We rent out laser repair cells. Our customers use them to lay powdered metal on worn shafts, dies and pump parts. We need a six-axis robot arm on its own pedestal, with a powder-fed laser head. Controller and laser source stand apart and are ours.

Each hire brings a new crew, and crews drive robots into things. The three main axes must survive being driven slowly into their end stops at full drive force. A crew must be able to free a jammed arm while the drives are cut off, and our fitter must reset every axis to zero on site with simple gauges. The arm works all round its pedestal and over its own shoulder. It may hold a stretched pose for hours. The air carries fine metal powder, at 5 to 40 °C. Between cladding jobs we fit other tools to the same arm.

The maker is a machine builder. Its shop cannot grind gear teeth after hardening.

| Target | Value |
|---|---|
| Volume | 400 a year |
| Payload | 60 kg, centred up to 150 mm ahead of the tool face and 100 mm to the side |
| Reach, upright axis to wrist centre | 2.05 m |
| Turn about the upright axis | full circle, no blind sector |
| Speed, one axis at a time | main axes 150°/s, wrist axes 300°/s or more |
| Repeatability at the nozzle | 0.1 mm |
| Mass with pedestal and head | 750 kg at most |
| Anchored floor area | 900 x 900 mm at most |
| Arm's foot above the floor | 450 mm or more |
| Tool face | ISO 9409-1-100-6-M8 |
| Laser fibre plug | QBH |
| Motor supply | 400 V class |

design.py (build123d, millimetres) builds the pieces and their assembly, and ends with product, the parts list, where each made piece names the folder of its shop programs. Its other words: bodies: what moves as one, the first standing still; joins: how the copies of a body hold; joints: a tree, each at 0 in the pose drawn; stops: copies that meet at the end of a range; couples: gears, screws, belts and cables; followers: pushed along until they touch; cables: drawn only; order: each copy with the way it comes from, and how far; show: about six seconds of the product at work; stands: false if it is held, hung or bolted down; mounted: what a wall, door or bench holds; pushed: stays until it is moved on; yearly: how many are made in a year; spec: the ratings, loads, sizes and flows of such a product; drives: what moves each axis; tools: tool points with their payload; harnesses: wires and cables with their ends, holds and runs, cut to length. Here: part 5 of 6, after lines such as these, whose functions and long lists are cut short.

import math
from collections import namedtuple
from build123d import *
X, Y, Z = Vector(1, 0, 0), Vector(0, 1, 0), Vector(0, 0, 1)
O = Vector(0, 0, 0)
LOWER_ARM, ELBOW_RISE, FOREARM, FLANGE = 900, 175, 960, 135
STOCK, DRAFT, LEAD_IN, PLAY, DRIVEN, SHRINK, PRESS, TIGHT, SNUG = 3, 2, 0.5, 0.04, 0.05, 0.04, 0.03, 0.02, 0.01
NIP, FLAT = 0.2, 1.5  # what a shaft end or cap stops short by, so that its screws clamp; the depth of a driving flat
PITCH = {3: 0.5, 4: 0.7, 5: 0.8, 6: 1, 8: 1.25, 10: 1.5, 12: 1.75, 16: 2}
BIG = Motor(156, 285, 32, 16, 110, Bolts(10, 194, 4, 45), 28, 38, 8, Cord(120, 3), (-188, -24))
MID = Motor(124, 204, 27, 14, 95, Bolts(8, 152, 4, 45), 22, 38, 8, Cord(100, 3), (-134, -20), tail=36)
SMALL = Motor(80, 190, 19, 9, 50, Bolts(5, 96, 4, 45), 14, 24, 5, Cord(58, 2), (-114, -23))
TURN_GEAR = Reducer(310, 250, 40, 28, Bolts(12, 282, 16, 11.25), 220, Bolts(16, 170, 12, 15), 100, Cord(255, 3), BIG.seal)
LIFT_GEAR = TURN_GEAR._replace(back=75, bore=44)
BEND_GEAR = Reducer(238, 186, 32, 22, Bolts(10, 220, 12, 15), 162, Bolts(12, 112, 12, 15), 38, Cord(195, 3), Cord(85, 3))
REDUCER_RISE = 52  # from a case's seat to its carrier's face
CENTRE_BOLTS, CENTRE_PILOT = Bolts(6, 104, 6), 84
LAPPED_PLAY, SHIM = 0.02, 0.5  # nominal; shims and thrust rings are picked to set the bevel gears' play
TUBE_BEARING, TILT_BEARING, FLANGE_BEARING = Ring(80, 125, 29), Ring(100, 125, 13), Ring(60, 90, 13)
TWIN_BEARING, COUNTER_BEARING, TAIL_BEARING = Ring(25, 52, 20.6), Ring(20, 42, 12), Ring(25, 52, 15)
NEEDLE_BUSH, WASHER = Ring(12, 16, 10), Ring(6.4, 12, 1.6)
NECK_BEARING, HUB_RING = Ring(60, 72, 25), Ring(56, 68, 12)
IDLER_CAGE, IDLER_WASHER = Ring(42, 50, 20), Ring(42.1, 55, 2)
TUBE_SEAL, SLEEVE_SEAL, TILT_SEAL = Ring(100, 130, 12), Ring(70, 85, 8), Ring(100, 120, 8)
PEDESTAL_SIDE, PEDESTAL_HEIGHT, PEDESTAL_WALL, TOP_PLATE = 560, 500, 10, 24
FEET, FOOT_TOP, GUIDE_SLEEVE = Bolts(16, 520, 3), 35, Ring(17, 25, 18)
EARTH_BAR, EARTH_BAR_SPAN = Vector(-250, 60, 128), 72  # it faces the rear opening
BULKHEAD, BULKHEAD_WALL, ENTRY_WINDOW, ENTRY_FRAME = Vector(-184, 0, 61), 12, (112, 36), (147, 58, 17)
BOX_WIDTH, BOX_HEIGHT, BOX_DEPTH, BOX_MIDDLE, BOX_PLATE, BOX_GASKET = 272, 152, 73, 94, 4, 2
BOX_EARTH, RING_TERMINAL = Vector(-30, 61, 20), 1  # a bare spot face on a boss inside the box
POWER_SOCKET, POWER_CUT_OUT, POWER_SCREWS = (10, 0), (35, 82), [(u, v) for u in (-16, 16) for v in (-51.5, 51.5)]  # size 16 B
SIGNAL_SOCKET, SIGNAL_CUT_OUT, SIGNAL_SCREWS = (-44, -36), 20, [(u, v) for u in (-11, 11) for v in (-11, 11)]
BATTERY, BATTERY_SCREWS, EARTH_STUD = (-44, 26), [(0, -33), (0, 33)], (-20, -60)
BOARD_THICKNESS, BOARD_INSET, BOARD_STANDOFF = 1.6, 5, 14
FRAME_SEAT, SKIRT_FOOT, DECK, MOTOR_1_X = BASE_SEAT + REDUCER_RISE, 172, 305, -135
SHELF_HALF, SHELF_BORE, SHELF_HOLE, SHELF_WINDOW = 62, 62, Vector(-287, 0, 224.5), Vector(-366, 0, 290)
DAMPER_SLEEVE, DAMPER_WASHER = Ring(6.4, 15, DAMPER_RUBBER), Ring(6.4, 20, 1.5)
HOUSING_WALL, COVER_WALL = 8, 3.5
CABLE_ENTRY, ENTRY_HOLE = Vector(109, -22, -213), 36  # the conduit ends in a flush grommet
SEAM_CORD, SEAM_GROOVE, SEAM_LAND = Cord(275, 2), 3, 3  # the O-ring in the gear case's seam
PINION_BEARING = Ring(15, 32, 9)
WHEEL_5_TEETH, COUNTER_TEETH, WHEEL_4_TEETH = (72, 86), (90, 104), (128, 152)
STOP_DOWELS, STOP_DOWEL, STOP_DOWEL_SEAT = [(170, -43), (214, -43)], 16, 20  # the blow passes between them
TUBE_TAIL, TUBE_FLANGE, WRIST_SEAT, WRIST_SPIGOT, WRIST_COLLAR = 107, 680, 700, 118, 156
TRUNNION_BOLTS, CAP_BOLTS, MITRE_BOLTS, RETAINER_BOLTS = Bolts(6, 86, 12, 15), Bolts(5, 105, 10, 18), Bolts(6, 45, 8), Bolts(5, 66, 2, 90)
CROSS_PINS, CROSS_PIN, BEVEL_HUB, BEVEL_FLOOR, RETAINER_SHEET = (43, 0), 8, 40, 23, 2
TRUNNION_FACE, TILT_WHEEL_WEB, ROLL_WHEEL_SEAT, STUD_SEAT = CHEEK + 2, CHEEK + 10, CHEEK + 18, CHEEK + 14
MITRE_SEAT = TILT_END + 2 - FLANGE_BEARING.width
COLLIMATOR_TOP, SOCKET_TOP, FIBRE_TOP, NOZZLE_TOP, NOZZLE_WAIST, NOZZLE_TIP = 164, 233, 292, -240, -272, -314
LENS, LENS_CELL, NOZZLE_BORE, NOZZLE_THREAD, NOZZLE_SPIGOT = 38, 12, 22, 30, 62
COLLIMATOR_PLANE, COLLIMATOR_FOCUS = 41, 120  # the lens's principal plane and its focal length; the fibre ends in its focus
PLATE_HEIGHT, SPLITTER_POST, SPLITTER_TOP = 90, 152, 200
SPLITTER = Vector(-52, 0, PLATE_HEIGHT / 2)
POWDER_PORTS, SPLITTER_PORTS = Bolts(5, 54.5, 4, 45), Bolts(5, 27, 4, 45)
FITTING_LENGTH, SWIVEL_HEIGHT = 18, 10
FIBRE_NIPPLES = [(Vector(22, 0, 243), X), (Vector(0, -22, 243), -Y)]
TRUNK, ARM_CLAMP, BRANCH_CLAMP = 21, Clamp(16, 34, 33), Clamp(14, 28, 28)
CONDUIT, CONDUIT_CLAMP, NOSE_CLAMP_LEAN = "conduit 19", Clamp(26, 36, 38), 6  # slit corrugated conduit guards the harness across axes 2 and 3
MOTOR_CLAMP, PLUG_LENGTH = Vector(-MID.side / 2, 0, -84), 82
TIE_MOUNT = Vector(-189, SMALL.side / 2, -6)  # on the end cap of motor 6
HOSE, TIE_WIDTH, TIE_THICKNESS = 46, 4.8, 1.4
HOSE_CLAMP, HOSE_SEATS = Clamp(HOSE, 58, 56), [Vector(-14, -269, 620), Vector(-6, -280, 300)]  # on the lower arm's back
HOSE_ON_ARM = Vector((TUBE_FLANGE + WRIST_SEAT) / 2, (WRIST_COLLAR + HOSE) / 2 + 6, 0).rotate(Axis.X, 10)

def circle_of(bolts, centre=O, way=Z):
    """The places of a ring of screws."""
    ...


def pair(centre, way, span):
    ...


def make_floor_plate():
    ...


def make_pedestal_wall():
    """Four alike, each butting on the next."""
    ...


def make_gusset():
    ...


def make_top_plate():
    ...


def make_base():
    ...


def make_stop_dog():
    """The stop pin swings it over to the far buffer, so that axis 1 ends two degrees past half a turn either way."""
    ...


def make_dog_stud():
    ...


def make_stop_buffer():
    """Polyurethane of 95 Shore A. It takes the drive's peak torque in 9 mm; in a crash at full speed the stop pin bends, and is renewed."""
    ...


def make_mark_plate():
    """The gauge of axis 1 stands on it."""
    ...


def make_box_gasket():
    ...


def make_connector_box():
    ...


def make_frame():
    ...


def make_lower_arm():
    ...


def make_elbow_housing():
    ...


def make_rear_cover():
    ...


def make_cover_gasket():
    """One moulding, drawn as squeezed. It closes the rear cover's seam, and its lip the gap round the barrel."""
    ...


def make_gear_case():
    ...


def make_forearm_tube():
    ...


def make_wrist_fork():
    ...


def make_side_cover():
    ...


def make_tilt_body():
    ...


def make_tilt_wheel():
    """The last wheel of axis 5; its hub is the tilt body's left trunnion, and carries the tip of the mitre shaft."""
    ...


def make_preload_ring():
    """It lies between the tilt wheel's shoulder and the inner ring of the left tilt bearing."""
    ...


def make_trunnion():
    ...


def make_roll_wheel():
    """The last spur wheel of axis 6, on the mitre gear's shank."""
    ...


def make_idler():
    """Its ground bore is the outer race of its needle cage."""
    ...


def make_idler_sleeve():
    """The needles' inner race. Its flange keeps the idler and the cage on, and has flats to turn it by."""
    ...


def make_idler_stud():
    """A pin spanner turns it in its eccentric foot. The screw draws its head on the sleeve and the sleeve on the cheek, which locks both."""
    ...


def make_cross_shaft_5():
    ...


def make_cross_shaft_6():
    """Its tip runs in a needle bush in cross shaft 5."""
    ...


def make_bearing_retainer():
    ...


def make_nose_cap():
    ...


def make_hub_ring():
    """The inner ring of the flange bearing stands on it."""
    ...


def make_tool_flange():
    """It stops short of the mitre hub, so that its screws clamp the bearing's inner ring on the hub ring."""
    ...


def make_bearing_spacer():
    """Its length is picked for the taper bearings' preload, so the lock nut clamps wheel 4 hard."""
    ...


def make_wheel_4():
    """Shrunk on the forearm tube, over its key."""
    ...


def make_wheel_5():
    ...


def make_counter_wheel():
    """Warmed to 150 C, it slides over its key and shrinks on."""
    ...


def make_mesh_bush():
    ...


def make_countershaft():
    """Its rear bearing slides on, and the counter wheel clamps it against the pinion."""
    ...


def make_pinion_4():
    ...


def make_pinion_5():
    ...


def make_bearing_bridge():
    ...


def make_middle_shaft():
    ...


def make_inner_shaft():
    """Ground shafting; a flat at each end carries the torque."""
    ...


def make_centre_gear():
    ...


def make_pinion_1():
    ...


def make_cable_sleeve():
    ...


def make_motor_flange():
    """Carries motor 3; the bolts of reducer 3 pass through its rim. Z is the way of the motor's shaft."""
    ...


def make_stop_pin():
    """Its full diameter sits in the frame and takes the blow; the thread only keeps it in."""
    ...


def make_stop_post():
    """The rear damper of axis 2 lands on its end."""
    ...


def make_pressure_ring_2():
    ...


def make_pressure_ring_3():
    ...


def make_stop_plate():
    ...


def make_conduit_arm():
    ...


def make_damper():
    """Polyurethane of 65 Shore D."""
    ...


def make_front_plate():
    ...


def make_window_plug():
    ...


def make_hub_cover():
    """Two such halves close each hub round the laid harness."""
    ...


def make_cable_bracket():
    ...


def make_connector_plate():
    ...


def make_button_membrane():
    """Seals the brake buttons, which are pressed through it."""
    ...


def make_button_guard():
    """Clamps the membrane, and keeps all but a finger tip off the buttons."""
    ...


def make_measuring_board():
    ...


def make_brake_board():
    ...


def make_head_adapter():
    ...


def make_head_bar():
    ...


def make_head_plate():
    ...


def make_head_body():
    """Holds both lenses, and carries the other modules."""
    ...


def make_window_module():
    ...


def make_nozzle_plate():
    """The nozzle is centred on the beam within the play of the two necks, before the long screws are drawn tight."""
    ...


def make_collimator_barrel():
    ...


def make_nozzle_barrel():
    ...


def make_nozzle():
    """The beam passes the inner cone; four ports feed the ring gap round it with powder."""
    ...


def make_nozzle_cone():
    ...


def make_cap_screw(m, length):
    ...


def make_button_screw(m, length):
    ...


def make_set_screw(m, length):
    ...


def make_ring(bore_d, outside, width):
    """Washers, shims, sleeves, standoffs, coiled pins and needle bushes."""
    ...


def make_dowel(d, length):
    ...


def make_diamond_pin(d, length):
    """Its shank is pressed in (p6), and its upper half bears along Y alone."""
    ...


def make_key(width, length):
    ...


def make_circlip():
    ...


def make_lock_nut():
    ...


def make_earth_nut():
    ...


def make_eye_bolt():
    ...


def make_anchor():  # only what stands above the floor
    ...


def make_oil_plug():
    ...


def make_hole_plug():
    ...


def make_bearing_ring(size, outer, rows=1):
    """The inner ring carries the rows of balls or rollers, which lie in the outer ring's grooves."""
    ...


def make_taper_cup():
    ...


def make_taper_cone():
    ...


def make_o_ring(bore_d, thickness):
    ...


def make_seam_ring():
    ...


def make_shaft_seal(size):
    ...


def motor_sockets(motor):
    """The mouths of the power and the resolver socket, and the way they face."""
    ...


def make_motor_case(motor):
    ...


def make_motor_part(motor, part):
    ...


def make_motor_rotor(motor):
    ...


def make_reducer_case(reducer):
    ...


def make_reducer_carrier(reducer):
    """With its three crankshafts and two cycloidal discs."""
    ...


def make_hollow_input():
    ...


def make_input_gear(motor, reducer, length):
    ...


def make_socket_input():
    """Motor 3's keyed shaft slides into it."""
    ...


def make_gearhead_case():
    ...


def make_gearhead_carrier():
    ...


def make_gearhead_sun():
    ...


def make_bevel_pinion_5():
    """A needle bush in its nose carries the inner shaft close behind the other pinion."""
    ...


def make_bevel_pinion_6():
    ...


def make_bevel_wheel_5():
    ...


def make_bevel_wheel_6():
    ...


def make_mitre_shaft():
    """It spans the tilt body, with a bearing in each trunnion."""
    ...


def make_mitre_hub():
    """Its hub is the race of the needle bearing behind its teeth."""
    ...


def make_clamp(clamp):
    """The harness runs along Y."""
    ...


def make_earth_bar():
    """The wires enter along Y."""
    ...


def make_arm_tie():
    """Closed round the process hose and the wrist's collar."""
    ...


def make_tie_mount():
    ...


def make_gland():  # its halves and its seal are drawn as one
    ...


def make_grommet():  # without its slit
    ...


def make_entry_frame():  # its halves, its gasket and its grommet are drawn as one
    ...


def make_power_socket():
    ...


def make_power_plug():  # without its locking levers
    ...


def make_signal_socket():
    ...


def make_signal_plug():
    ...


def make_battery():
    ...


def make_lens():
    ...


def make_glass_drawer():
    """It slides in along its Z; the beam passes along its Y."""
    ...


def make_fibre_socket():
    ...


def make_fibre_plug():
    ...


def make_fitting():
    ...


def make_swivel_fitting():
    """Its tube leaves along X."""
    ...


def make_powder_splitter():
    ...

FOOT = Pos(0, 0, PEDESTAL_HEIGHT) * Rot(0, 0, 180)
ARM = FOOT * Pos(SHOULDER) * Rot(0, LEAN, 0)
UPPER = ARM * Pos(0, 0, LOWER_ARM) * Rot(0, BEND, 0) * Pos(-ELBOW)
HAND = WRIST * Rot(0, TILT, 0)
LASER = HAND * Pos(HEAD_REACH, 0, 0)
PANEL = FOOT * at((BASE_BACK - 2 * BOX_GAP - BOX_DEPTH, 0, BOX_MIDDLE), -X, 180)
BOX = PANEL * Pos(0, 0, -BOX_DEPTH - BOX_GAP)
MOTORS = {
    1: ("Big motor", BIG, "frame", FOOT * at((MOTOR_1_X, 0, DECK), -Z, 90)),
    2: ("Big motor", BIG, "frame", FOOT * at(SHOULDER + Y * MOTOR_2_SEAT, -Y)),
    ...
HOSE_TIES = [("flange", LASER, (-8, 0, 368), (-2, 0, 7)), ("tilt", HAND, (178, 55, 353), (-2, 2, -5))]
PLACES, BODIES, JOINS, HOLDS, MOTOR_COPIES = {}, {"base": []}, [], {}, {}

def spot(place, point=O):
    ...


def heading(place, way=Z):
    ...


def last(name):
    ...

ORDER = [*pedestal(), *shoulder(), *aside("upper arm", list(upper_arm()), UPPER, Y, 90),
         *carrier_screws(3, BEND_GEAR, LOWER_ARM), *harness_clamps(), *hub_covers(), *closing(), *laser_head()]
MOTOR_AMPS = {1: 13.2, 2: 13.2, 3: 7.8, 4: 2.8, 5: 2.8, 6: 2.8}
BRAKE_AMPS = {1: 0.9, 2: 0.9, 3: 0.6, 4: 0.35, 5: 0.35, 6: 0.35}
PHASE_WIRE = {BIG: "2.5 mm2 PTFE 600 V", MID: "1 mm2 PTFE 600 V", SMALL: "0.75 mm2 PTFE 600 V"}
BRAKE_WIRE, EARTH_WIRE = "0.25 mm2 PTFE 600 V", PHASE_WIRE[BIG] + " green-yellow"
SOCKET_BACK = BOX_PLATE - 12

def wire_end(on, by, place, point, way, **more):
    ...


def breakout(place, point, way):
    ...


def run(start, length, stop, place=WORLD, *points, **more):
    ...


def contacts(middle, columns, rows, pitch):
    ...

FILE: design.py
def arm_harness():
    earths = {f"PE{k}": spot(PANEL, (POWER_SOCKET[0], v, SOCKET_BACK)) for k, v in enumerate((-34, 34), 1)}
    ends = {
        "power": wire_end("Power socket-1", "ferrule", PANEL, (*POWER_SOCKET, SOCKET_BACK), -Z, pins=contacts(POWER_SOCKET, 4, 8, 6) | earths),
        "earth": wire_end("Connector plate-1", "ring M5", PANEL, EARTH_STUD, Y, row=heading(PANEL, -Z)),
        "brake supply": {"board": "Brake board-1", "ref": "J1", "keyed": "marked sleeves"},
        "brakes": {"board": "Brake board-1", "ref": "J2"},
        "resolvers 1": {"board": "Measuring board-1", "ref": "J3", "keyed": "marked sleeves"},
        "resolvers 2": {"board": "Measuring board-1", "ref": "J4", "keyed": "marked sleeves"},
    }
    runs = [run(name, length, "base", FOOT, (-280, y, BULKHEAD.Z), cover="ties") for name, length, y in zip(ends, (230, 280, 240, 255, 245, 245), (-8, 20, 50, 36, -60, -40))]
    ends["earth bar"] = wire_end("Earth bar-1", "ferrule", FOOT, EARTH_BAR - Vector(4.5, 0, 5), -Z, row=heading(FOOT, Y), pitch=7.5)
    runs.append(run("earth bar", 150, "base", FOOT, (-256, 40, 62), cover="ties"))
    ends["box earth"] = wire_end("Connector box-1", "ring M5", BOX, BOX_EARTH, -Y, row=heading(BOX))
    runs.append(run("box earth", 220, "base", FOOT, (-280, 8, BULKHEAD.Z), cover="ties"))
    wires = [["+24V_BRAKE", "power.25", "brake supply.1", f"{PHASE_WIRE[SMALL]} red", 3.5], ["+24V_RESCUE", "power.28", "brake supply.2", f"{PHASE_WIRE[SMALL]} orange", 2],
             ["RELEASE", "power.27", "brake supply.3", f"{BRAKE_WIRE} white", 0.01], ["0V", "power.26", "brake supply.4", f"{PHASE_WIRE[SMALL]} blue", 3.5],
             ["PE", "power.PE1", "earth.1", EARTH_WIRE], ["PE", "power.PE2", "earth bar.7", EARTH_WIRE], ["PE", "earth bar.8", "box earth.1", EARTH_WIRE]]
    cables = []
    for axis, (_, size, _, place) in MOTORS.items():
        (mouths, way), motor, (bank, seat) = motor_sockets(size), f"motor {axis}", divmod(axis + 2, 3)
        for name, plug, mouth in zip((motor, f"resolver {axis}"), ("M23 6" if size == BIG else "M17 7", "M12 8"), mouths):
            ends[name] = wire_end(MOTOR_COPIES[axis][0], plug, place, mouth, way, row=heading(place, Y), keyed="marked sleeves")
            if size == BIG:  # angled plugs keep the cables close to the frame
                ends[name].update(exit=list(-Z), row=list(Z.cross(Vector(ends[name]["out"]))))
        for pin, (phase, colour) in enumerate(zip("UVW", ("brown", "black", "grey")), 1):
            wires.append([f"{phase}{axis}", f"power.{4 * axis - 4 + pin}", f"{motor}.{pin}", f"{PHASE_WIRE[size]} {colour}", MOTOR_AMPS[axis]])
        wires += [["PE", f"earth bar.{axis}", f"{motor}.4", f"{PHASE_WIRE[size]} green-yellow"],
                  [f"BRAKE{axis}", f"brakes.{axis}", f"{motor}.5", f"{BRAKE_WIRE} red", BRAKE_AMPS[axis]],
                  ["0V", f"brakes.{axis + 6}", f"{motor}.6", f"{BRAKE_WIRE} blue", BRAKE_AMPS[axis]]]
        nets = (f"EXC{bank}", "GND", *[f"{winding}{axis}{end}" for winding in ("SIN", "COS") for end in "PN"], "SCREEN")
        pins = (*[3 * seat + pin for pin in (1, 12, 2, 13, 3, 14)], (10, 11, 21)[seat])
        cores = zip(nets, pins, ("white", "brown", "green", "yellow", "grey", "pink", "black"))  # three twisted pairs, and the screen's drain wire
        cables.append({"kind": "7x0.14 screened robot cable", "from": f"resolvers {bank}", "to": f"resolver {axis}",
                       "cores": [[net, str(pin), str(k), colour, 0.02] for k, (net, pin, colour) in enumerate(cores, 1)]})
    holds = {**HOLDS, "fork 1": breakout(FOOT, (-80, 125, 455), Z * 0.3 - X), "fork 2": breakout(FOOT, (-8, 280, 398), X + Y * 0.6 + Z),
             "wrist": {"tie": "Tie mount-1", **breakout(UPPER, TIE_MOUNT + Y * 13.5, X)}}
    runs += [
        # Two looms loop round inside the base and rise side by side, so that all their length takes the turn of axis 1
        run("base", 860, "deck", FOOT, (-100, -45, 48), (-20, -125, 34), (70, -110, 28), (88, -35, 30), (36, -10, 52), (0, -11, 120), (0, -11, 290), (-3, -30, 345), cover="sleeve"),
        run("base", 860, "branch", FOOT, (-100, 45, 48), (-20, 120, 34), (70, 110, 28), (88, 35, 30), (36, 11, 52), (0, 12, 120), (0, 12, 290), (0, 30, 340), cover="sleeve"),
        run("branch", 230, "fork 1", FOOT, (10, 135, 360), (-5, 135, 425), cover="sleeve"),
        run("branch", 335, "fork 2", FOOT, (-36, 130, 326), (-100, 178, 308), (-72, 240, 340), cover="conduit 11"),
        *[run(f"fork {axis}", length, f"{name} {axis}", cover="sleeve") for axis, lengths in ((1, (110, 140)), (2, (100, 140))) for name, length in zip(("motor", "resolver"), lengths)],
        run("deck", 160, "frame", cover="sleeve"),
        run("frame", 540, "shoulder", FOOT, (10, -362, 300), (88, -440, 388), (167, -394, 484), cover=CONDUIT),
        run("shoulder", 990, "elbow", ARM, (0, -232, 70), (0, -228, LOWER_ARM / 2), (0, -232, LOWER_ARM - 70), cover="sleeve"),
        run("elbow", 530, "guide", UPPER, (28, -405, -161), (130, -462, -108), (242, -400, -53), cover=CONDUIT),
        run("guide", 378, "nose", UPPER, (268, -200, -60), (300, -160, -112), (332, -95, -145), (316, -22, -148), cover=CONDUIT),
        run("nose", 165, "entry", cover=CONDUIT),
        run("entry", 335, "motors", UPPER, (56, -12, -240), (0, 14, -270), (-85, 14, -225), cover="ties"),
        run("motors", 210, "motor 3", UPPER, (-62, 34, -82), (-135, 60, -85), cover="ties"),
        run("motors", 220, "resolver 3", UPPER, (-52, 26, -70), (-110, 50, -55)),
        run("motors", 235, "wrist", UPPER, (-52, 34, -70), (-100, 54, -16), cover="ties"),
        *[run("wrist", length, f"{name} {axis}", UPPER, (-266, y, z + 7 * side), cover="ties") for axis, y, z, lengths in ((4, 0, 48, (210, 235)), (5, 45, 45, (180, 210)), (6, 26, -2, (125, 205)))
          for name, length, side in zip(("motor", "resolver"), lengths, (-1, 1))],
    ]
    return {"name": "Arm harness", "after": last("Cap screw M12x55"), "ends": ends, "holds": holds, "runs": runs, "wires": wires, "cables": cables}


def panel_lead(name, source, ref, length, *cores):
    """From a part on the connector plate to the measuring board; cores are (net, colour, amps)."""
    return {"name": name, "after": "Battery-1", "ends": {"source": source, "board": {"board": "Measuring board-1", "ref": ref}}, "runs": [run("source", length, "board", cover="twisted")],
            "wires": [[net, f"source.{pin}", f"board.{pin}", "0.25 mm2 flex " + colour, amps] for pin, (net, colour, amps) in enumerate(cores, 1)]}


def floor_cable(name, plug, socket, kind, d, colour, inward):
    """Hangs down beside the pedestal and goes on to the controller."""
    y, floor = -socket[0], d / 2 - PEDESTAL_HEIGHT
    ends = {"robot": wire_end(f"{name} socket-1", plug, PANEL, (*socket, BOX_PLATE + PLUG_LENGTH), Z, drawn=f"{name} plug-1"),
            "controller": {"by": "open", "at": spot(FOOT, (-700, y + 60, floor)), "out": heading(FOOT, X)}}
    points = [(inward - 565, y + 15, 5 - inward), (inward - 470, y + 55, -190), (inward - 500, y + 60, -360), (-610, y + 60, floor + 12)]
    return {"name": name + " cable", "ends": ends, "runs": [run("robot", 790 - inward, "controller", FOOT, *points)],
            "cables": [{"kind": kind, "d": d, "finish": colour + " plastic", "from": "robot", "to": "controller"}]}


def head_tube(name, start, stop, length, *points):
    return {"name": name, "ends": {"a": start, "b": stop}, "runs": [run("a", length, "b", LASER, *points)], "cables": [tubing("a", "b")]}


def tubing(start, stop):
    return {"kind": "white PU hose 6x4", "d": 6, "finish": "white plastic", "from": start, "to": stop}


def powder_pair(name, outlets, inlets, top, foot, lengths, *points):
    """Two tubes from the splitter to the nozzle, tied together from top to foot."""
    ends = dict(zip(("outlet 1", "outlet 2", "inlet 1", "inlet 2"), outlets + inlets))
    runs = [run(end, length, hold) for end, length, hold in zip(ends, lengths, ("top", "top", "foot", "foot"))] + [run("top", lengths[-1], "foot", LASER, *points, cover="ties")]
    return {"name": name + " powder tubes", "ends": ends, "holds": {"top": top, "foot": foot}, "runs": runs, "cables": [tubing(f"outlet {k}", f"inlet {k}") for k in (1, 2)]}


def head_tubes():
    """Powder, gas and water come down the process hose. The water cools the fibre plug, the head body and the nozzle in turn."""
    def from_hose(x, y, way=X * 0.2 - Z):
        return {"by": "open", "body": "flange", "at": spot(LASER, (x, y, FIBRE_TOP)), "out": heading(LASER, way)}

    body_in, purge, shield = (wire_end(f"Swivel fitting-{k}", "fitting", place, (FITTING_LENGTH, 0, SWIVEL_HEIGHT), X) for k, place in enumerate(PLACES["Swivel fitting"], 1))
    *powder, nozzle_out, nozzle_in, body_out = (wire_end(f"Fitting-{k}", "fitting", place, Z * FITTING_LENGTH, Z) for k, place in enumerate(PLACES["Fitting"], 1))
    plug_out, plug_in = (wire_end("Fibre plug-1", "fitting", LASER, *nipple) for nipple in FIBRE_NIPPLES)
    outlets = [wire_end("Powder splitter-1", "fitting", LASER, port, -Z) for port in circle_of(SPLITTER_PORTS, SPLITTER + Z * (SPLITTER_POST - FITTING_LENGTH))]
    yield powder_pair("Front", outlets[::3], powder[::3], breakout(LASER, (-38, -16, 118), -Y * 0.4 - Z), breakout(LASER, (46, -38, -96), X * 0.3 - Z), (70, 64, 162, 143, 250), (-12, -52, 25))
    yield powder_pair("Rear", outlets[1:3], powder[1:3], breakout(LASER, (-66, -12, 126), -Y * 0.3 - Z), breakout(LASER, (-62, -46, -54), -X * 0.4 - Z), (60, 54, 208, 181, 188), (-56, -48, 20))
    yield head_tube("Powder feed", from_hose(-22, 0, -X - Z), wire_end("Powder splitter-1", "fitting", LASER, SPLITTER + Z * SPLITTER_TOP, Z), 58)
    yield head_tube("Water feed", from_hose(-8, -15, -Y * 6 - Z), plug_in, 86, (-4, -47, 266))
    yield head_tube("Water link 1", plug_out, body_in, 290, (60, 0, 238), (85, -8, 190), (68, -20, 142), (20, -42, 108))
    yield head_tube("Water link 2", body_out, nozzle_in, 345, (103, 4, 2), (116, -8, -45), (102, -22, -96), (54, -36, -132), (10, -40, -175))
    # Both gas tubes and the water's return leave the hose in one sleeve
    ends = {"hose": {**from_hose(-8, 15), "row": heading(LASER, X), "pitch": 3}, "purge": purge, "shield": shield, "nozzle": nozzle_out}
    holds = {name: breakout(LASER, point, X * 0.4 - Z) for name, point in (("sleeve", (55, 26, 165)), ("fork 1", (69, 26, 122)), ("fork 2", (88, 26, 64)))}
    runs = [run("hose", 150, "sleeve", LASER, (15, 24, 240), cover="blue sleeve"), run("sleeve", 46, "fork 1", cover="white tape"), run("fork 1", 63, "fork 2", cover="ties"),
            run("fork 1", 185, "purge", LASER, (67, 42, 50), (50, 48, 3)),
            run("fork 2", 230, "shield", LASER, (88, 32, -20), (66, 36, -78)),
            run("fork 2", 365, "nozzle", LASER, (134, 26, -45), (100, 30, -135), (45, 34, -182))]
    yield {"name": "Gas and water tubes", "ends": ends, "holds": holds, "runs": runs, "cables": [tubing("hose", stop) for stop in list(ends)[1:]]}


def draped(d, finish, *stations):
    """Stations are (body, place, points)."""
    return {"d": d, "finish": finish, "through": [[body, spot(place, point)] for body, place, points in stations for point in points]}


HARNESSES = [
    arm_harness(),
    panel_lead("Link lead", wire_end("Signal socket-1", "solder", PANEL, (*SIGNAL_SOCKET, SOCKET_BACK), -Z, pins=contacts(SIGNAL_SOCKET, 2, 2, 6)), "J1", 180,
         ("+24V", "red", 0.2), ("GND", "blue", 0.2), ("LINK_A", "green", 0.02), ("LINK_B", "yellow", 0.02)),
    panel_lead("Battery lead", wire_end("Battery-1", "lead", PANEL, (BATTERY[0], BATTERY[1] - 20, -18), -Z), "J2", 150, ("BATT", "red", 0.02), ("GND", "black", 0.02)),
    floor_cable("Power", "heavy-duty 32", POWER_SOCKET, "10x2.5+20x1 robot cable", 24, "#4a423e", 0),
    floor_cable("Signal", "M23 12", SIGNAL_SOCKET, "4x0.5 screened cable", 9, "black", 20),
    *head_tubes(),
]
HOSES = [draped(HOSE, "black rubber",
                ("flange", LASER, [(-8, 0, FIBRE_TOP), HOSE_TIES[0][2], (-38, 0, 431), (-89, 0, 458), (-151, 20, 433)]),
                ("tilt", HAND, [HOSE_TIES[1][2], (142, 95, 247), (84, 135, 150)]),
                ("forearm", UPPER, [(950, 145, 78), (870, 148, 20), (784, 142, 3), (730, 122, 11), HOSE_ON_ARM, (633, 78, 54), (550, 10, 86), (490, -75, 45), (425, -130, -35)]),
                ("elbow", UPPER, [(305, -218, -86), (165, -300, -122)]),
                ("lower arm", ARM, [(58, -325, 798), *[point for seat in HOSE_SEATS for point in pair(seat - Y * HOSE_CLAMP.height / 2, -Z, 40)], (75, -328, 60)]),
                ("frame", FOOT, [(300, -330, 290), (353, -330, 117), (364, -330, -60), (336, -330, -218)]),
                ("base", FOOT, [(255, -390, -370), (40, -480, -470), (-400, -520, -476), (-900, -560, -476)]))]
HOSES += [draped(HOSE + 2 * TIE_THICKNESS, "white plastic", (body, place, pair(point, Vector(way).normalized(), TIE_WIDTH))) for body, place, point, way in HOSE_TIES]
# A black cord ties the purge tube back to the collimator
HOSES += [draped(4, "black plastic", ("flange", LASER, [(82, 34, 50), (66, 44, 54), (30, 40, 77), (-8, 30, 96), (-29, 0, 102), (-8, -28, 98), (31, -12, 82), (66, 20, 56), (82, 34, 50)]))]


def copies(name, piece):
    return [place * piece for place in PLACES[name]]


if __name__ == "__main__":
    assembly = Compound(children=[
        *copies("Floor plate", make_floor_plate()),  # Floor plate
        *copies("Pedestal wall", make_pedestal_wall()),  # Pedestal wall
        *copies("Top plate", make_top_plate()),  # Top plate
        *copies("Gusset", make_gusset()),  # Gusset
        *copies("Anchor", make_anchor()),  # Anchor
        *copies("Eye bolt", make_eye_bolt()),  # Eye bolt
        *copies("Guide sleeve", make_ring(*GUIDE_SLEEVE)),  # Guide sleeve
        *copies("Frame", make_frame()),  # Frame
        *copies("Stop pin", make_stop_pin()),  # Stop pin
        *copies("Stop post", make_stop_post()),  # Stop post
        *copies("Seal 70", make_shaft_seal(SLEEVE_SEAL)),  # Seal 70
        *copies("Reducer 1 input", make_hollow_input()),  # Reducer 1 input
        *copies("Reducer 1 case", make_reducer_case(TURN_GEAR)),  # Reducer 1 case
        *copies("Reducer 1 carrier", make_reducer_carrier(TURN_GEAR)),  # Reducer 1 carrier
        *copies("O-ring 255x3", make_o_ring(255, 3)),  # O-ring 255x3
        *copies("O-ring 120x3", make_o_ring(120, 3)),  # O-ring 120x3
        *copies("Centre gear", make_centre_gear()),  # Centre gear
        *copies("Cap screw M6x20", make_cap_screw(6, 20)),  # Cap screw M6x20
        *copies("Cap screw M12x45", make_cap_screw(12, 45)),  # Cap screw M12x45
        *copies("Base", make_base()),  # Base
        *copies("Stop dog", make_stop_dog()),  # Stop dog
        *copies("Dog stud", make_dog_stud()),  # Dog stud
        *copies("Stop buffer", make_stop_buffer()),  # Stop buffer
        *copies("Cap screw M16x45", make_cap_screw(16, 45)),  # Cap screw M16x45
        *copies("Cable sleeve", make_cable_sleeve()),  # Cable sleeve
        *copies("O-ring 67x2", make_o_ring(67, 2)),  # O-ring 67x2
        *copies("Washer", make_ring(*WASHER)),  # Washer
        *copies("Cap screw M6x16", make_cap_screw(6, 16)),  # Cap screw M6x16
        *copies("Drain plug", make_set_screw(12, 10)),  # Drain plug
        *copies("Mark plate", make_mark_plate()),  # Mark plate
        *copies("Earth bar", make_earth_bar()),  # Earth bar
        *copies("Entry frame", make_entry_frame()),  # Entry frame
        *copies("Cap screw M6x45", make_cap_screw(6, 45)),  # Cap screw M6x45
        *copies("Foot washer", make_ring(17, 30, 3)),  # Foot washer
        *copies("Cap screw M16x60", make_cap_screw(16, 60)),  # Cap screw M16x60
        *copies("Arm clamp", make_clamp(ARM_CLAMP)),  # Arm clamp
        *copies("Cap screw M6x40", make_cap_screw(6, 40)),  # Cap screw M6x40
        *copies("Branch clamp", make_clamp(BRANCH_CLAMP)),  # Branch clamp
        *copies("Cap screw M6x35", make_cap_screw(6, 35)),  # Cap screw M6x35
        *copies("Cable bracket", make_cable_bracket()),  # Cable bracket
        *copies("Hole plug", make_hole_plug()),  # Hole plug
        *copies("Oil plug", make_oil_plug()),  # Oil plug
        *copies("Big motor", make_motor_case(BIG)),  # Big motor
        *copies("Big motor stator", make_motor_part(BIG, "stator")),  # Big motor stator
        *copies("Big motor brake", make_motor_part(BIG, "brake")),  # Big motor brake
        *copies("Big motor resolver", make_motor_part(BIG, "resolver")),  # Big motor resolver
        *copies("Big motor rotor", make_motor_rotor(BIG)),  # Big motor rotor
        *copies("Pinion 1", make_pinion_1()),  # Pinion 1
        *copies("End washer", make_ring(8.4, 34, 2.5)),  # End washer
        *copies("Cap screw M8x20", make_cap_screw(8, 20)),  # Cap screw M8x20
        *copies("Cap screw M10x30", make_cap_screw(10, 30)),  # Cap screw M10x30
        *copies("Reducer 2 case", make_reducer_case(LIFT_GEAR)),  # Reducer 2 case
        *copies("Reducer 2 carrier", make_reducer_carrier(LIFT_GEAR)),  # Reducer 2 carrier
        *copies("Reducer 2 input", make_input_gear(BIG, LIFT_GEAR, 150)),  # Reducer 2 input
        *copies("Cap screw M8x25", make_cap_screw(8, 25)),  # Cap screw M8x25
        *copies("Lower arm", make_lower_arm()),  # Lower arm
        *copies("Pressure ring 2", make_pressure_ring_2()),  # Pressure ring 2
        *copies("Cap screw M16x55", make_cap_screw(16, 55)),  # Cap screw M16x55
        *copies("Damper", make_damper()),  # Damper
        *copies("Damper sleeve", make_ring(*DAMPER_SLEEVE)),  # Damper sleeve
        *copies("Damper washer", make_ring(*DAMPER_WASHER)),  # Damper washer
        *copies("Button screw M6x35", make_button_screw(6, 35)),  # Button screw M6x35
        *copies("Front plate", make_front_plate()),  # Front plate
        *copies("Button screw M6x12", make_button_screw(6, 12)),  # Button screw M6x12
        *copies("Gear case", make_gear_case()),  # Gear case
        *copies("Counter bearing outer", make_bearing_ring(COUNTER_BEARING, outer=True)),  # Counter bearing outer
        *copies("Counter bearing inner", make_bearing_ring(COUNTER_BEARING, outer=False)),  # Counter bearing inner
        *copies("Forearm tube", make_forearm_tube()),  # Forearm tube
        *copies("Seal 100", make_shaft_seal(TUBE_SEAL)),  # Seal 100
        *copies("Tube bearing outer", make_taper_cup()),  # Tube bearing outer
        *copies("Tube bearing inner", make_taper_cone()),  # Tube bearing inner
        *copies("Bearing spacer", make_bearing_spacer()),  # Bearing spacer
        *copies("Key 22x28", make_key(22, 28)),  # Key 22x28
        *copies("Wheel 4", make_wheel_4()),  # Wheel 4
        *copies("Lock nut", make_lock_nut()),  # Lock nut
        *copies("Middle shaft", make_middle_shaft()),  # Middle shaft
        *copies("Needle bush", make_ring(NEEDLE_BUSH.bore + PLAY, *NEEDLE_BUSH[1:])),  # Needle bush
        *copies("Twin bearing outer", make_bearing_ring(TWIN_BEARING, outer=True, rows=2)),  # Twin bearing outer
        *copies("Twin bearing inner", make_bearing_ring(TWIN_BEARING, outer=False, rows=2)),  # Twin bearing inner
        *copies("Gear shim", make_ring(25, 35, SHIM)),  # Gear shim
        *copies("Bevel pinion 5", make_bevel_pinion_5()),  # Bevel pinion 5
        *copies("Inner shaft", make_inner_shaft()),  # Inner shaft
        *copies("Thrust washer", make_ring(12.1, 18, 1)),  # Thrust washer
        *copies("Bevel pinion 6", make_bevel_pinion_6()),  # Bevel pinion 6
        *copies("Bearing retainer", make_bearing_retainer()),  # Bearing retainer
        *copies("Button screw M5x10", make_button_screw(5, 10)),  # Button screw M5x10
        *copies("Tail bearing outer", make_bearing_ring(TAIL_BEARING, outer=True)),  # Tail bearing outer
        *copies("Tail bearing inner", make_bearing_ring(TAIL_BEARING, outer=False)),  # Tail bearing inner
        *copies("Mesh bush", make_mesh_bush()),  # Mesh bush
        *copies("Countershaft", make_countershaft()),  # Countershaft
        *copies("Dowel 6x20", make_dowel(6, 20)),  # Dowel 6x20
        *copies("Diamond pin 6x20", make_diamond_pin(6, 20)),  # Diamond pin 6x20
        *copies("Bearing bridge", make_bearing_bridge()),  # Bearing bridge
        *copies("Pinion bearing outer", make_bearing_ring(PINION_BEARING, outer=True)),  # Pinion bearing outer
        *copies("Pinion bearing inner", make_bearing_ring(PINION_BEARING, outer=False)),  # Pinion bearing inner
        *copies("Key 6x18", make_key(6, 18)),  # Key 6x18
        *copies("Counter wheel", make_counter_wheel()),  # Counter wheel
        *copies("Wheel 5", make_wheel_5()),  # Wheel 5
        *copies("Circlip", make_circlip()),  # Circlip
        *copies("Elbow housing", make_elbow_housing()),  # Elbow housing
        *copies("Seam ring", make_seam_ring()),  # Seam ring
        *copies("Cap screw M8x35", make_cap_screw(8, 35)),  # Cap screw M8x35
        *copies("Gland", make_gland()),  # Gland
        *copies("Grommet", make_grommet()),  # Grommet
        *copies("Conduit clamp", make_clamp(CONDUIT_CLAMP)),  # Conduit clamp
        *copies("Hose clamp", make_clamp(HOSE_CLAMP)),  # Hose clamp
        *copies("Cap screw M6x65", make_cap_screw(6, 65)),  # Cap screw M6x65
        *copies("Gearhead case", make_gearhead_case()),  # Gearhead case
        *copies("Gearhead carrier", make_gearhead_carrier()),  # Gearhead carrier
        *copies("O-ring 58x2", make_o_ring(58, 2)),  # O-ring 58x2
        *copies("Wrist motor", make_motor_case(SMALL)),  # Wrist motor
        *copies("Wrist motor stator", make_motor_part(SMALL, "stator")),  # Wrist motor stator
        *copies("Wrist motor brake", make_motor_part(SMALL, "brake")),  # Wrist motor brake
        *copies("Wrist motor resolver", make_motor_part(SMALL, "resolver")),  # Wrist motor resolver
        *copies("Wrist motor rotor", make_motor_rotor(SMALL)),  # Wrist motor rotor
        *copies("Gearhead sun", make_gearhead_sun()),  # Gearhead sun
        *copies("Cap screw M5x80", make_cap_screw(5, 80)),  # Cap screw M5x80
        *copies("Tie mount", make_tie_mount()),  # Tie mount
        *copies("Pinion 4", make_pinion_4()),  # Pinion 4
        *copies("Cap screw M5x45", make_cap_screw(5, 45)),  # Cap screw M5x45
        *copies("Cap screw M5x18", make_cap_screw(5, 18)),  # Cap screw M5x18
        *copies("Pinion 5", make_pinion_5()),  # Pinion 5
        *copies("Cap screw M5x25", make_cap_screw(5, 25)),  # Cap screw M5x25
        *copies("Wrist fork", make_wrist_fork()),  # Wrist fork
        *copies("Bevel wheel 5", make_bevel_wheel_5()),  # Bevel wheel 5
        *copies("Cross shaft 5", make_cross_shaft_5()),  # Cross shaft 5
        *copies("Dowel 8x40", make_dowel(CROSS_PIN, BEVEL_HUB)),  # Dowel 8x40
        *copies("Bevel wheel 6", make_bevel_wheel_6()),  # Bevel wheel 6
        *copies("Cross shaft 6", make_cross_shaft_6()),  # Cross shaft 6
        *copies("Tilt body", make_tilt_body()),  # Tilt body
        *copies("Tilt seal", make_shaft_seal(TILT_SEAL)),  # Tilt seal
        *copies("Tilt bearing outer", make_bearing_ring(TILT_BEARING, outer=True)),  # Tilt bearing outer
        *copies("Tilt bearing inner", make_bearing_ring(TILT_BEARING, outer=False)),  # Tilt bearing inner
        *copies("Tilt wheel", make_tilt_wheel()),  # Tilt wheel
        *copies("Preload ring", make_preload_ring()),  # Preload ring
        *copies("Trunnion", make_trunnion()),  # Trunnion
        *copies("Mitre shaft", make_mitre_shaft()),  # Mitre shaft

        *copies("Cap screw M6x30", make_cap_screw(6, 30)),  # Cap screw M6x30
        *copies("Roll wheel", make_roll_wheel()),  # Roll wheel
        *copies("Button screw M8x16", make_button_screw(8, 16)),  # Button screw M8x16
        *copies("Idler sleeve", make_idler_sleeve()),  # Idler sleeve
        *copies("Idler cage", make_ring(IDLER_CAGE.bore, IDLER_CAGE.outside - PLAY, IDLER_CAGE.width)),  # Idler cage
        *copies("Idler washer", make_ring(*IDLER_WASHER)),  # Idler washer
        *copies("Idler", make_idler()),  # Idler
        *copies("Idler stud", make_idler_stud()),  # Idler stud
        *copies("Side cover", make_side_cover()),  # Side cover
        *copies("Cap screw M5x20", make_cap_screw(5, 20)),  # Cap screw M5x20
        *copies("Mitre hub", make_mitre_hub()),  # Mitre hub
        *copies("Neck bearing", make_ring(NECK_BEARING.bore + PLAY, *NECK_BEARING[1:])),  # Neck bearing
        *copies("Hub ring", make_hub_ring()),  # Hub ring
        *copies("Flange bearing outer", make_bearing_ring(FLANGE_BEARING, outer=True)),  # Flange bearing outer
        *copies("Flange bearing inner", make_bearing_ring(FLANGE_BEARING, outer=False)),  # Flange bearing inner
        *copies("Nose cap", make_nose_cap()),  # Nose cap
        *copies("Cap screw M5x14", make_cap_screw(5, 14)),  # Cap screw M5x14
        *copies("Tool flange", make_tool_flange()),  # Tool flange
        *copies("Cap screw M8x40", make_cap_screw(8, 40)),  # Cap screw M8x40
        *copies("Stop plate", make_stop_plate()),  # Stop plate
        *copies("Conduit arm", make_conduit_arm()),  # Conduit arm
        *copies("Dowel 16x40", make_dowel(STOP_DOWEL, 40)),  # Dowel 16x40
        *copies("Diamond pin 16x40", make_diamond_pin(STOP_DOWEL, 40)),  # Diamond pin 16x40
        *copies("Set screw M8x8", make_set_screw(8, 8)),  # Set screw M8x8
        *copies("Motor flange", make_motor_flange()),  # Motor flange
        *copies("Elbow motor", make_motor_case(MID)),  # Elbow motor
        *copies("Elbow motor stator", make_motor_part(MID, "stator")),  # Elbow motor stator
        *copies("Elbow motor brake", make_motor_part(MID, "brake")),  # Elbow motor brake
        *copies("Elbow motor resolver", make_motor_part(MID, "resolver")),  # Elbow motor resolver
        *copies("Elbow motor rotor", make_motor_rotor(MID)),  # Elbow motor rotor
        *copies("O-ring 100x3", make_o_ring(100, 3)),  # O-ring 100x3
        *copies("Cap screw M8x30", make_cap_screw(8, 30)),  # Cap screw M8x30
        *copies("Reducer 3 input", make_socket_input()),  # Reducer 3 input
        *copies("Reducer 3 case", make_reducer_case(BEND_GEAR)),  # Reducer 3 case
        *copies("Reducer 3 carrier", make_reducer_carrier(BEND_GEAR)),  # Reducer 3 carrier
        *copies("O-ring 195x3", make_o_ring(195, 3)),  # O-ring 195x3
        *copies("O-ring 85x3", make_o_ring(85, 3)),  # O-ring 85x3
        *copies("Cap screw M10x55", make_cap_screw(10, 55)),  # Cap screw M10x55
        *copies("Pressure ring 3", make_pressure_ring_3()),  # Pressure ring 3
        *copies("Cap screw M12x55", make_cap_screw(12, 55)),  # Cap screw M12x55
        *copies("Hub cover", make_hub_cover()),  # Hub cover
        *copies("Box gasket", make_box_gasket()),  # Box gasket
        *copies("Connector box", make_connector_box()),  # Connector box
        *copies("Connector plate", make_connector_plate()),  # Connector plate
        *copies("Standoff", make_ring(3, 4.2, BOARD_STANDOFF)),  # Standoff
        *copies("Measuring board", make_measuring_board()),  # Measuring board
        *copies("Cap screw M3x8", make_cap_screw(3, 8)),  # Cap screw M3x8
        *copies("Brake board", make_brake_board()),  # Brake board
        *copies("Button membrane", make_button_membrane()),  # Button membrane
        *copies("Button guard", make_button_guard()),  # Button guard
        *copies("Power socket", make_power_socket()),  # Power socket
        *copies("Cap screw M4x8", make_cap_screw(4, 8)),  # Cap screw M4x8
        *copies("Signal socket", make_signal_socket()),  # Signal socket
        *copies("Cap screw M5x12", make_cap_screw(5, 12)),  # Cap screw M5x12
        *copies("Earth nut", make_earth_nut()),  # Earth nut
        *copies("Battery", make_battery()),  # Battery
        *copies("Cap screw M3x6", make_cap_screw(3, 6)),  # Cap screw M3x6
        *copies("Cap screw M6x90", make_cap_screw(6, 90)),  # Cap screw M6x90
        *copies("Power plug", make_power_plug()),  # Power plug
        *copies("Signal plug", make_signal_plug()),  # Signal plug
        *copies("Window plug", make_window_plug()),  # Window plug
        *copies("Cover gasket", make_cover_gasket()),  # Cover gasket
        *copies("Rear cover", make_rear_cover()),  # Rear cover
        *copies("Diamond pin 8x16", make_diamond_pin(8, 16)),  # Diamond pin 8x16
        *copies("Head bar", make_head_bar()),  # Head bar
        *copies("Head adapter", make_head_adapter()),  # Head adapter
        *copies("Head plate", make_head_plate()),  # Head plate
        *copies("Head body", make_head_body()),  # Head body
        *copies("Window module", make_window_module()),  # Window module
        *copies("Nozzle plate", make_nozzle_plate()),  # Nozzle plate
        *copies("Cap screw M4x20", make_cap_screw(4, 20)),  # Cap screw M4x20
        *copies("Cap screw M4x30", make_cap_screw(4, 30)),  # Cap screw M4x30
        *copies("Cap screw M4x60", make_cap_screw(4, 60)),  # Cap screw M4x60
        *copies("Focusing lens", make_lens()),  # Focusing lens
        *copies("Collimating lens", make_lens()),  # Collimating lens
        *copies("Collimator barrel", make_collimator_barrel()),  # Collimator barrel
        *copies("Cap screw M4x14", make_cap_screw(4, 14)),  # Cap screw M4x14
        *copies("Nozzle barrel", make_nozzle_barrel()),  # Nozzle barrel
        *copies("Nozzle", make_nozzle()),  # Nozzle
        *copies("Set screw M5x5", make_set_screw(5, 5)),  # Set screw M5x5
        *copies("Nozzle cone", make_nozzle_cone()),  # Nozzle cone
        *copies("Glass drawer", make_glass_drawer()),  # Glass drawer
        *copies("Cover glass", make_ring(0, 30, 2)),  # Cover glass
        *copies("Fibre socket", make_fibre_socket()),  # Fibre socket
        *copies("Cap screw M3x10", make_cap_screw(3, 10)),  # Cap screw M3x10
        *copies("Fibre plug", make_fibre_plug()),  # Fibre plug
        *copies("Powder splitter", make_powder_splitter()),  # Powder splitter
        *copies("Fitting", make_fitting()),  # Fitting
        *copies("Swivel fitting", make_swivel_fitting()),  # Swivel fitting
        *copies("Arm tie", make_arm_tie()),  # Arm tie
    ])


def made(name, material, finish, **more):
    return {name: {"folder": name.lower().replace(" ", "_"), "material": material, "finish": finish, **more}}


def bought(name, sold_as, grams, finish="steel", material="steel", **more):
    return {name: {"bought": sold_as, "grams": grams, "finish": finish, "material": material, **more}}


def threads(m, points, start, end, male=False, pitch=None, way=Z):
    return [{"male": male, "d": m, "pitch": pitch or PITCH[m], "from": list(Vector(p) + way * start), "to": list(Vector(p) + way * end)} for p in points]


def bought_bearing(name, sold_as, grams):
    return {**bought(name + " outer", sold_as, 0.28 * grams, "ground steel", "bearing steel"), **bought(name + " inner", sold_as, 0.72 * grams, "ground steel", "bearing steel")}


def bought_motor(name, size, rating, kg, finish, **more):
    sold_as = f"AC servo motor 400 V {rating}, with shaft seal, resolver and 24 V spring brake, flange {size.side}"
    return {**bought(name, sold_as, 250 * kg, finish, "aluminium", **more), **bought(name + " stator", sold_as, 410 * kg, "copper"),
            **bought(name + " brake", sold_as, 120 * kg, "blackened steel"), **bought(name + " resolver", sold_as, 20 * kg, "brass"),
            **bought(name + " rotor", sold_as, 200 * kg, threads=threads(size.tip, [O], size.reach, size.reach - 20))}


def bought_reducer(name, size, sold_as, case_kg, carrier_kg, input_kg, **more):
    holes = threads(size.carrier_bolts.m, circle_of(size.carrier_bolts), REDUCER_RISE, REDUCER_RISE - 28)
    return {**bought(name + " case", sold_as, 1000 * case_kg, "blackened steel"), **bought(name + " carrier", sold_as, 1000 * carrier_kg, threads=holes),
            **bought(name + " input", sold_as, 1000 * input_kg, **more)}


def hinge(name, on, moves, place, point, way, limits=None, stands_at=0):
    joint = {"name": name, "type": "hinge", "on": on, "moves": moves, "at": spot(place, point), "axis": heading(place, way)}
    return {**joint, "range": [limit - stands_at for limit in limits]} if limits else joint


def shaft(body, on, place, point, way):
    return hinge(body, on, body, place, point, way)


def couple(follows, drive, ratio, *between, **more):
    return {"follows": follows, "drive": drive, "ratio": ratio, "between": list(between), **more}


def drive(axis, rated, peak, speed, **more):
    return {"joint": f"axis {axis}", "by": MOTOR_COPIES[axis], "rated": rated, "peak": peak, "speed": speed, "brake": True, **more}


WHITE, BLACK, ANODISED = "#e4e4e0 paint", "#1c1d20 paint", "#202124 anodised aluminium"
IRON, CAST_ALUMINIUM, ALUMINIUM = "ductile iron", "aluminium A356", "aluminium 6061-T6"
PLATE_STEEL, SHEET_STEEL, GEAR_STEEL, SHAFT_STEEL = "mild steel S235", "steel DC01", "case-hardening steel 16MnCr5", "alloy steel 42CrMo4"
MADE_ALIKE = [
    (PLATE_STEEL, WHITE, ["Floor plate", "Pedestal wall", "Gusset", "Stop plate", "Cable bracket", "Conduit arm"]),
    (PLATE_STEEL, "#4a3a38 paint", ["Top plate"]),
    (IRON, WHITE, ["Base", "Frame", "Tilt body"]),
    (CAST_ALUMINIUM, WHITE, ["Lower arm", "Elbow housing", "Gear case", "Wrist fork", "Side cover"]),
    (CAST_ALUMINIUM, BLACK, ["Connector box"]),
    (SHEET_STEEL, WHITE, ["Hub cover"]),
    (SHEET_STEEL, BLACK, ["Connector plate", "Front plate", "Mark plate"]),
    (PLATE_STEEL, BLACK, ["Button guard"]),
    (SHEET_STEEL, "blackened steel", ["Bearing retainer"]),
    (GEAR_STEEL, "steel", ["Centre gear", "Pinion 1", "Pinion 4", "Pinion 5", "Counter wheel", "Countershaft", "Wheel 4", "Wheel 5",
                           "Cross shaft 5", "Cross shaft 6", "Idler", "Idler sleeve", "Tilt wheel", "Roll wheel"]),
    (SHAFT_STEEL, "steel", ["Middle shaft", "Trunnion", "Idler stud", "Bearing spacer", "Preload ring", "Hub ring", "Mesh bush"]),
    (SHAFT_STEEL, "blackened steel", ["Nose cap", "Stop dog", "Dog stud", "Pressure ring 2", "Pressure ring 3"]),
    (SHAFT_STEEL, "nickel", ["Tool flange"]),
    ("hardened shaft steel", "ground steel", ["Inner shaft"]),
    (ALUMINIUM, "aluminium", ["Motor flange", "Bearing bridge", "Head body", "Window module", "Nozzle plate", "Collimator barrel"]),
    (ALUMINIUM, ANODISED, ["Head adapter", "Head bar", "Head plate"]),
    ("acetal (POM)", "black plastic", ["Cable sleeve"]),
    ("ABS", "#e4e4e0 plastic", ["Rear cover"]),
    ("rubber NBR", "black rubber", ["Window plug", "Box gasket", "Button membrane", "Cover gasket"]),
    ("TPU", "#d4d4ce rubber", ["Damper", "Stop buffer"]),
    ("FR4", "green", ["Measuring board", "Brake board"]),
]
STANDARDS = {"Cap screw": "ISO4762", "Button screw": "ISO7380", "Set screw": "ISO4026", "Dowel": "ISO2338", "O-ring": "ORING"}
POWER_SET, SIGNAL_SET = "heavy-duty connector set, size 16 B, 32 poles, 16 A 500 V", "circular connector set M23, 12 poles"
FIBRE_SET, DRAWER_SET = "QBH fibre receiver with its plug", "cover glass cartridge 30 x 2"

product = {
    "name": "Six-axis robot arm, 60 kg and 2.05 m, with laser head and pedestal",
    "yearly": 400,
    "pieces": {
        **{name: made(name, material, finish)[name] for material, finish, names in MADE_ALIKE for name in names},
        **made("Forearm tube", IRON, WHITE, threads=threads(80, [O], TUBE_TAIL, WHEEL_4_TEETH[0], True, 2)),
        **made("Stop pin", SHAFT_STEEL, "zinc steel", threads=threads(12, [O], -15, -3, True)),
        **made("Stop post", SHAFT_STEEL, "zinc steel", threads=threads(12, [O], -15, -3, True)),
        **made("Nozzle barrel", ALUMINIUM, "aluminium", threads=threads(NOZZLE_THREAD, [Z * NOZZLE_TOP], -12, -3, True, 1.5)),
        **made("Nozzle", "copper", "copper", threads=threads(NOZZLE_THREAD, [Z * NOZZLE_TOP], 0, -15, pitch=1.5) + threads(NOZZLE_SPIGOT, [Z * NOZZLE_WAIST], -6, -1.5, True, 1)),
        **made("Nozzle cone", ALUMINIUM, "#3f86dc anodised aluminium", threads=threads(NOZZLE_SPIGOT, [Z * NOZZLE_WAIST], 0, -6.5, pitch=1)),
        **{name: {"bought": f"{standard} {name.split()[-1]}"} for name in PLACES for kind, standard in STANDARDS.items() if name.startswith(kind)},
        **bought("Diamond pin 6x20", "hardened diamond locating pin 6 x 20", 4),
        **bought("Diamond pin 8x16", "hardened diamond locating pin 8 x 16", 5),
        **bought("Diamond pin 16x40", "hardened diamond locating pin 16 x 40", 52),
        **bought("Key 6x18", "parallel key DIN6885 A 6x18", 6),
        **bought("Key 22x28", "parallel key DIN6885 B 22 x 14 x 28, square ends", 68),
        "Washer": {"bought": "ISO7089 M6"},
        "Foot washer": {"bought": "ISO7089 M16"},
        "Earth nut": {"bought": "ISO4032 M5"},
        "Standoff": {"bought": f"STANDOFF M3x{BOARD_STANDOFF}"},
        **bought_motor("Big motor", BIG, "6 kW, 24 N m, 56 N m peak, up to 5000 rpm", 22, WHITE),
        **bought_motor("Elbow motor", MID, "3.4 kW, 12 N m, 31 N m peak, up to 5000 rpm", 11.5, BLACK, threads=threads(6, pair(MOTOR_CLAMP, Z, ARM_CLAMP.span), 0, 9, way=X)),
        **bought_motor("Wrist motor", SMALL, "1.2 kW, 4 N m, 12 N m peak, up to 6000 rpm", 4, BLACK),
        **bought_reducer("Reducer 1", TURN_GEAR, "hollow cycloidal reducer, 35 to 1, 2000 N m, with main bearings and seals", 15, 16, 2.5,
                         threads=threads(6, circle_of(CENTRE_BOLTS), FRAME_SEAT - DECK + BIG.reach, -TURN_GEAR.back)),
        **bought_reducer("Reducer 2", LIFT_GEAR, "cycloidal reducer, 171 to 1, 3700 N m, with main bearings and seals", 16, 27, 1.3),
        **bought_reducer("Reducer 3", BEND_GEAR, "cycloidal reducer, 156 to 1, 1600 N m, with main bearings and seals", 6, 14.9, 0.5),
        **bought("Gearhead case", "planetary gearbox 80, 5 to 1, hollow output", 1300, "aluminium"),
        **bought("Gearhead carrier", "planetary gearbox 80, 5 to 1, hollow output", 400),
        **bought("Gearhead sun", "planetary gearbox 80, 5 to 1, hollow output", 70),
        **bought("Bevel pinion 5", "hardened bevel pinion, module 2, 18 teeth", 140),
        **bought("Bevel wheel 5", "hardened bevel wheel, module 2, 54 teeth", 850),
        **bought("Bevel pinion 6", "hardened bevel pinion, module 1.5, 16 teeth", 30),
        **bought("Bevel wheel 6", "hardened bevel wheel, module 1.5, 48 teeth", 330),
        **bought("Mitre shaft", "hardened mitre gear with shank, module 3, 22 teeth", 950, threads=threads(8, [Z * (NIP - ROLL_WHEEL_SEAT)], 0, 18)),
        **bought("Mitre hub", "hardened mitre gear with hub, module 3, 22 teeth", 1450, threads=threads(6, circle_of(MITRE_BOLTS), -MITRE_SEAT, 16 - MITRE_SEAT)),
        **bought_bearing("Tube bearing", "taper roller bearing 32016, 80 x 125 x 29", 1270),
        **bought_bearing("Tilt bearing", "thin section bearing 100 x 125 x 13, angular, sealed", 310),
        **bought_bearing("Flange bearing", "cross roller ring RB6013, preloaded", 300),
        **bought_bearing("Twin bearing", "double-row angular contact ball bearing 3205, 25 x 52 x 20.6", 180),
        **bought_bearing("Counter bearing", "ball bearing 6004, 20 x 42 x 12", 70),
        **bought_bearing("Tail bearing", "ball bearing 6205-2RS, 25 x 52 x 15", 130),
        **bought_bearing("Pinion bearing", "ball bearing 6002, 15 x 32 x 9", 30),
        **bought("Neck bearing", "needle roller bearing NK 60/25, 60 x 72 x 25", 185),
        **bought("Idler cage", "needle roller bearing K 42 x 50 x 20, cage only, C 35 kN, C0 57 kN", 54),
        **bought("Needle bush", "drawn cup needle bearing HK1210", 5),
        **bought("Seal 70", "rotary shaft seal 70 x 85 x 8, type A, fkm", 30, "black rubber", "rubber"),
        **bought("Seal 100", "rotary shaft seal 100 x 130 x 12, type A, fkm", 105, "black rubber", "rubber"),
        **bought("Tilt seal", "rotary shaft seal 100 x 120 x 8, type A, fkm", 50, "black rubber", "rubber"),
        **bought("Seam ring", "O-ring {} x {}, NBR 70".format(*SEAM_CORD), 3.4, "black rubber", "rubber NBR"),
        **bought("Lock nut", "self-locking slotted round nut KM16, M80x2", 400, threads=threads(80, [O], 0, 15, pitch=2)),
        **bought("Circlip", "external circlip DIN471 25 x 1.2", 2, "blackened steel", "spring steel", flexible=True),
        **bought("End washer", "shaft end washer 8.4 x 34 x 2.5", 17),
        **bought("Idler washer", "bronze thrust washer 42 x 55 x 2", 17, "bronze", "bronze"),
        **bought("Gear shim", "shim ring DIN988 25 x 35 x 0.5", 2),
        **bought("Thrust washer", "bronze thrust washer 12 x 18 x 1", 1, "bronze", "bronze"),
        **bought("Damper sleeve", "steel distance bush 6.4 x 15 x 20", 23),
        **bought("Damper washer", "large washer 6.4 x 20 x 1.5", 3.3, "zinc steel"),
        **bought("Guide sleeve", "hardened guide sleeve 17 x 25 x 18", 37),
        **bought("Eye bolt", "eye bolt DIN580 M12, 340 kg, steel C15E, zinc-plated", 163, "zinc steel", threads=threads(12, [O], -20.5, 0, True)),
        **bought("Anchor", "concrete anchor M12 with washer", 42, "blackened steel"),
        **bought("Oil plug", "sealing screw plug M12, hexagon socket", 12, "blackened steel", threads=threads(12, [O], -8, 0, True)),
        **bought("Drain plug", "headless screw plug M12 with thread sealant, hexagon socket", 7, "blackened steel", threads=threads(12, [O], -10, 0, True)),
        **bought("Earth bar", "brass earth terminal bar, 8 ways", 55, "brass", "brass"),
        **bought("Arm tie", "cable tie 4.8 x 650", 4.5, "white plastic", "PA6"),
        **bought("Hole plug", f"ribbed rubber hole plug {SHELF_BORE}", 32, "black rubber", "rubber"),
        **bought("Entry frame", f"split cable entry frame, size 24 B, IP54, with gasket and a grommet of {TRUNK}", 120, "black plastic", "PA6"),
        **bought("Arm clamp", f"split cable clamp block {ARM_CLAMP.bore}", 28, "black plastic", "PA6"),
        **bought("Branch clamp", f"split cable clamp block {BRANCH_CLAMP.bore}", 22, "black plastic", "PA6"),
        **bought("Tie mount", "heat-stabilised cable tie mount 28 x 28, for epoxy", 1.6, "black plastic", "PA6"),
        **bought("Conduit clamp", f"split conduit clamp block {CONDUIT_CLAMP.bore}", 30, "black plastic", "PA6"),
        **bought("Hose clamp", f"split hose clamp block {HOSE_CLAMP.bore}", 52, "black plastic", "PA6"),
        **bought("Gland", f"split conduit gland {CONDUIT_CLAMP.bore} with a two-screw flange, for cables with plugs on", 25, "black plastic", "PA6"),
        **bought("Grommet", f"slit rubber grommet {CONDUIT_CLAMP.bore} x {ENTRY_HOLE}, for a wall of {HOUSING_WALL}", 10, "#d4d4ce rubber", "rubber"),
        **bought("Power socket", POWER_SET, 240, "grey paint", "aluminium"),
        **bought("Power plug", POWER_SET, 290, "grey paint", "aluminium"),
        **bought("Signal socket", SIGNAL_SET, 45, "nickel", "brass"),
        **bought("Signal plug", SIGNAL_SET, 90, "nickel", "brass"),
        **bought("Battery", "lithium battery pack 7.2 V 2.6 Ah with protection and leads", 55, "blue plastic", "ABS"),
        **bought("Collimating lens", f"mounted fused silica lens 38, f {COLLIMATOR_FOCUS}", 16, "clear", "glass"),
        **bought("Focusing lens", "mounted fused silica lens 38, f 360", 16, "clear", "glass"),
        **bought("Glass drawer", DRAWER_SET, 95, "aluminium", "aluminium"),
        **bought("Cover glass", DRAWER_SET, 3, "clear", "glass"),
        **bought("Fibre socket", FIBRE_SET, 260, "stainless steel"),
        **bought("Fibre plug", FIBRE_SET, 150, "stainless steel"),
        **bought("Powder splitter", "powder splitter, 1 to 4, on an M8 post", 380, "stainless steel", "stainless steel 304", threads=threads(8, [O], -13, 0, True)),
        **bought("Fitting", "push-in pneumatic fitting M5, 6 mm tube, round body", 6, "nickel", "brass", threads=threads(5, [O], -4, 0, True)),
        **bought("Swivel fitting", "push-in swivel elbow fitting M5, 6 mm tube", 9, "nickel", "brass", threads=threads(5, [O], -4, 0, True)),
    },
    "bodies": BODIES,
    # Every screw takes thread locker; the gear case's seam, the wrist's flanges, the side covers and the nose cap take flange sealant
    "joins": JOINS,
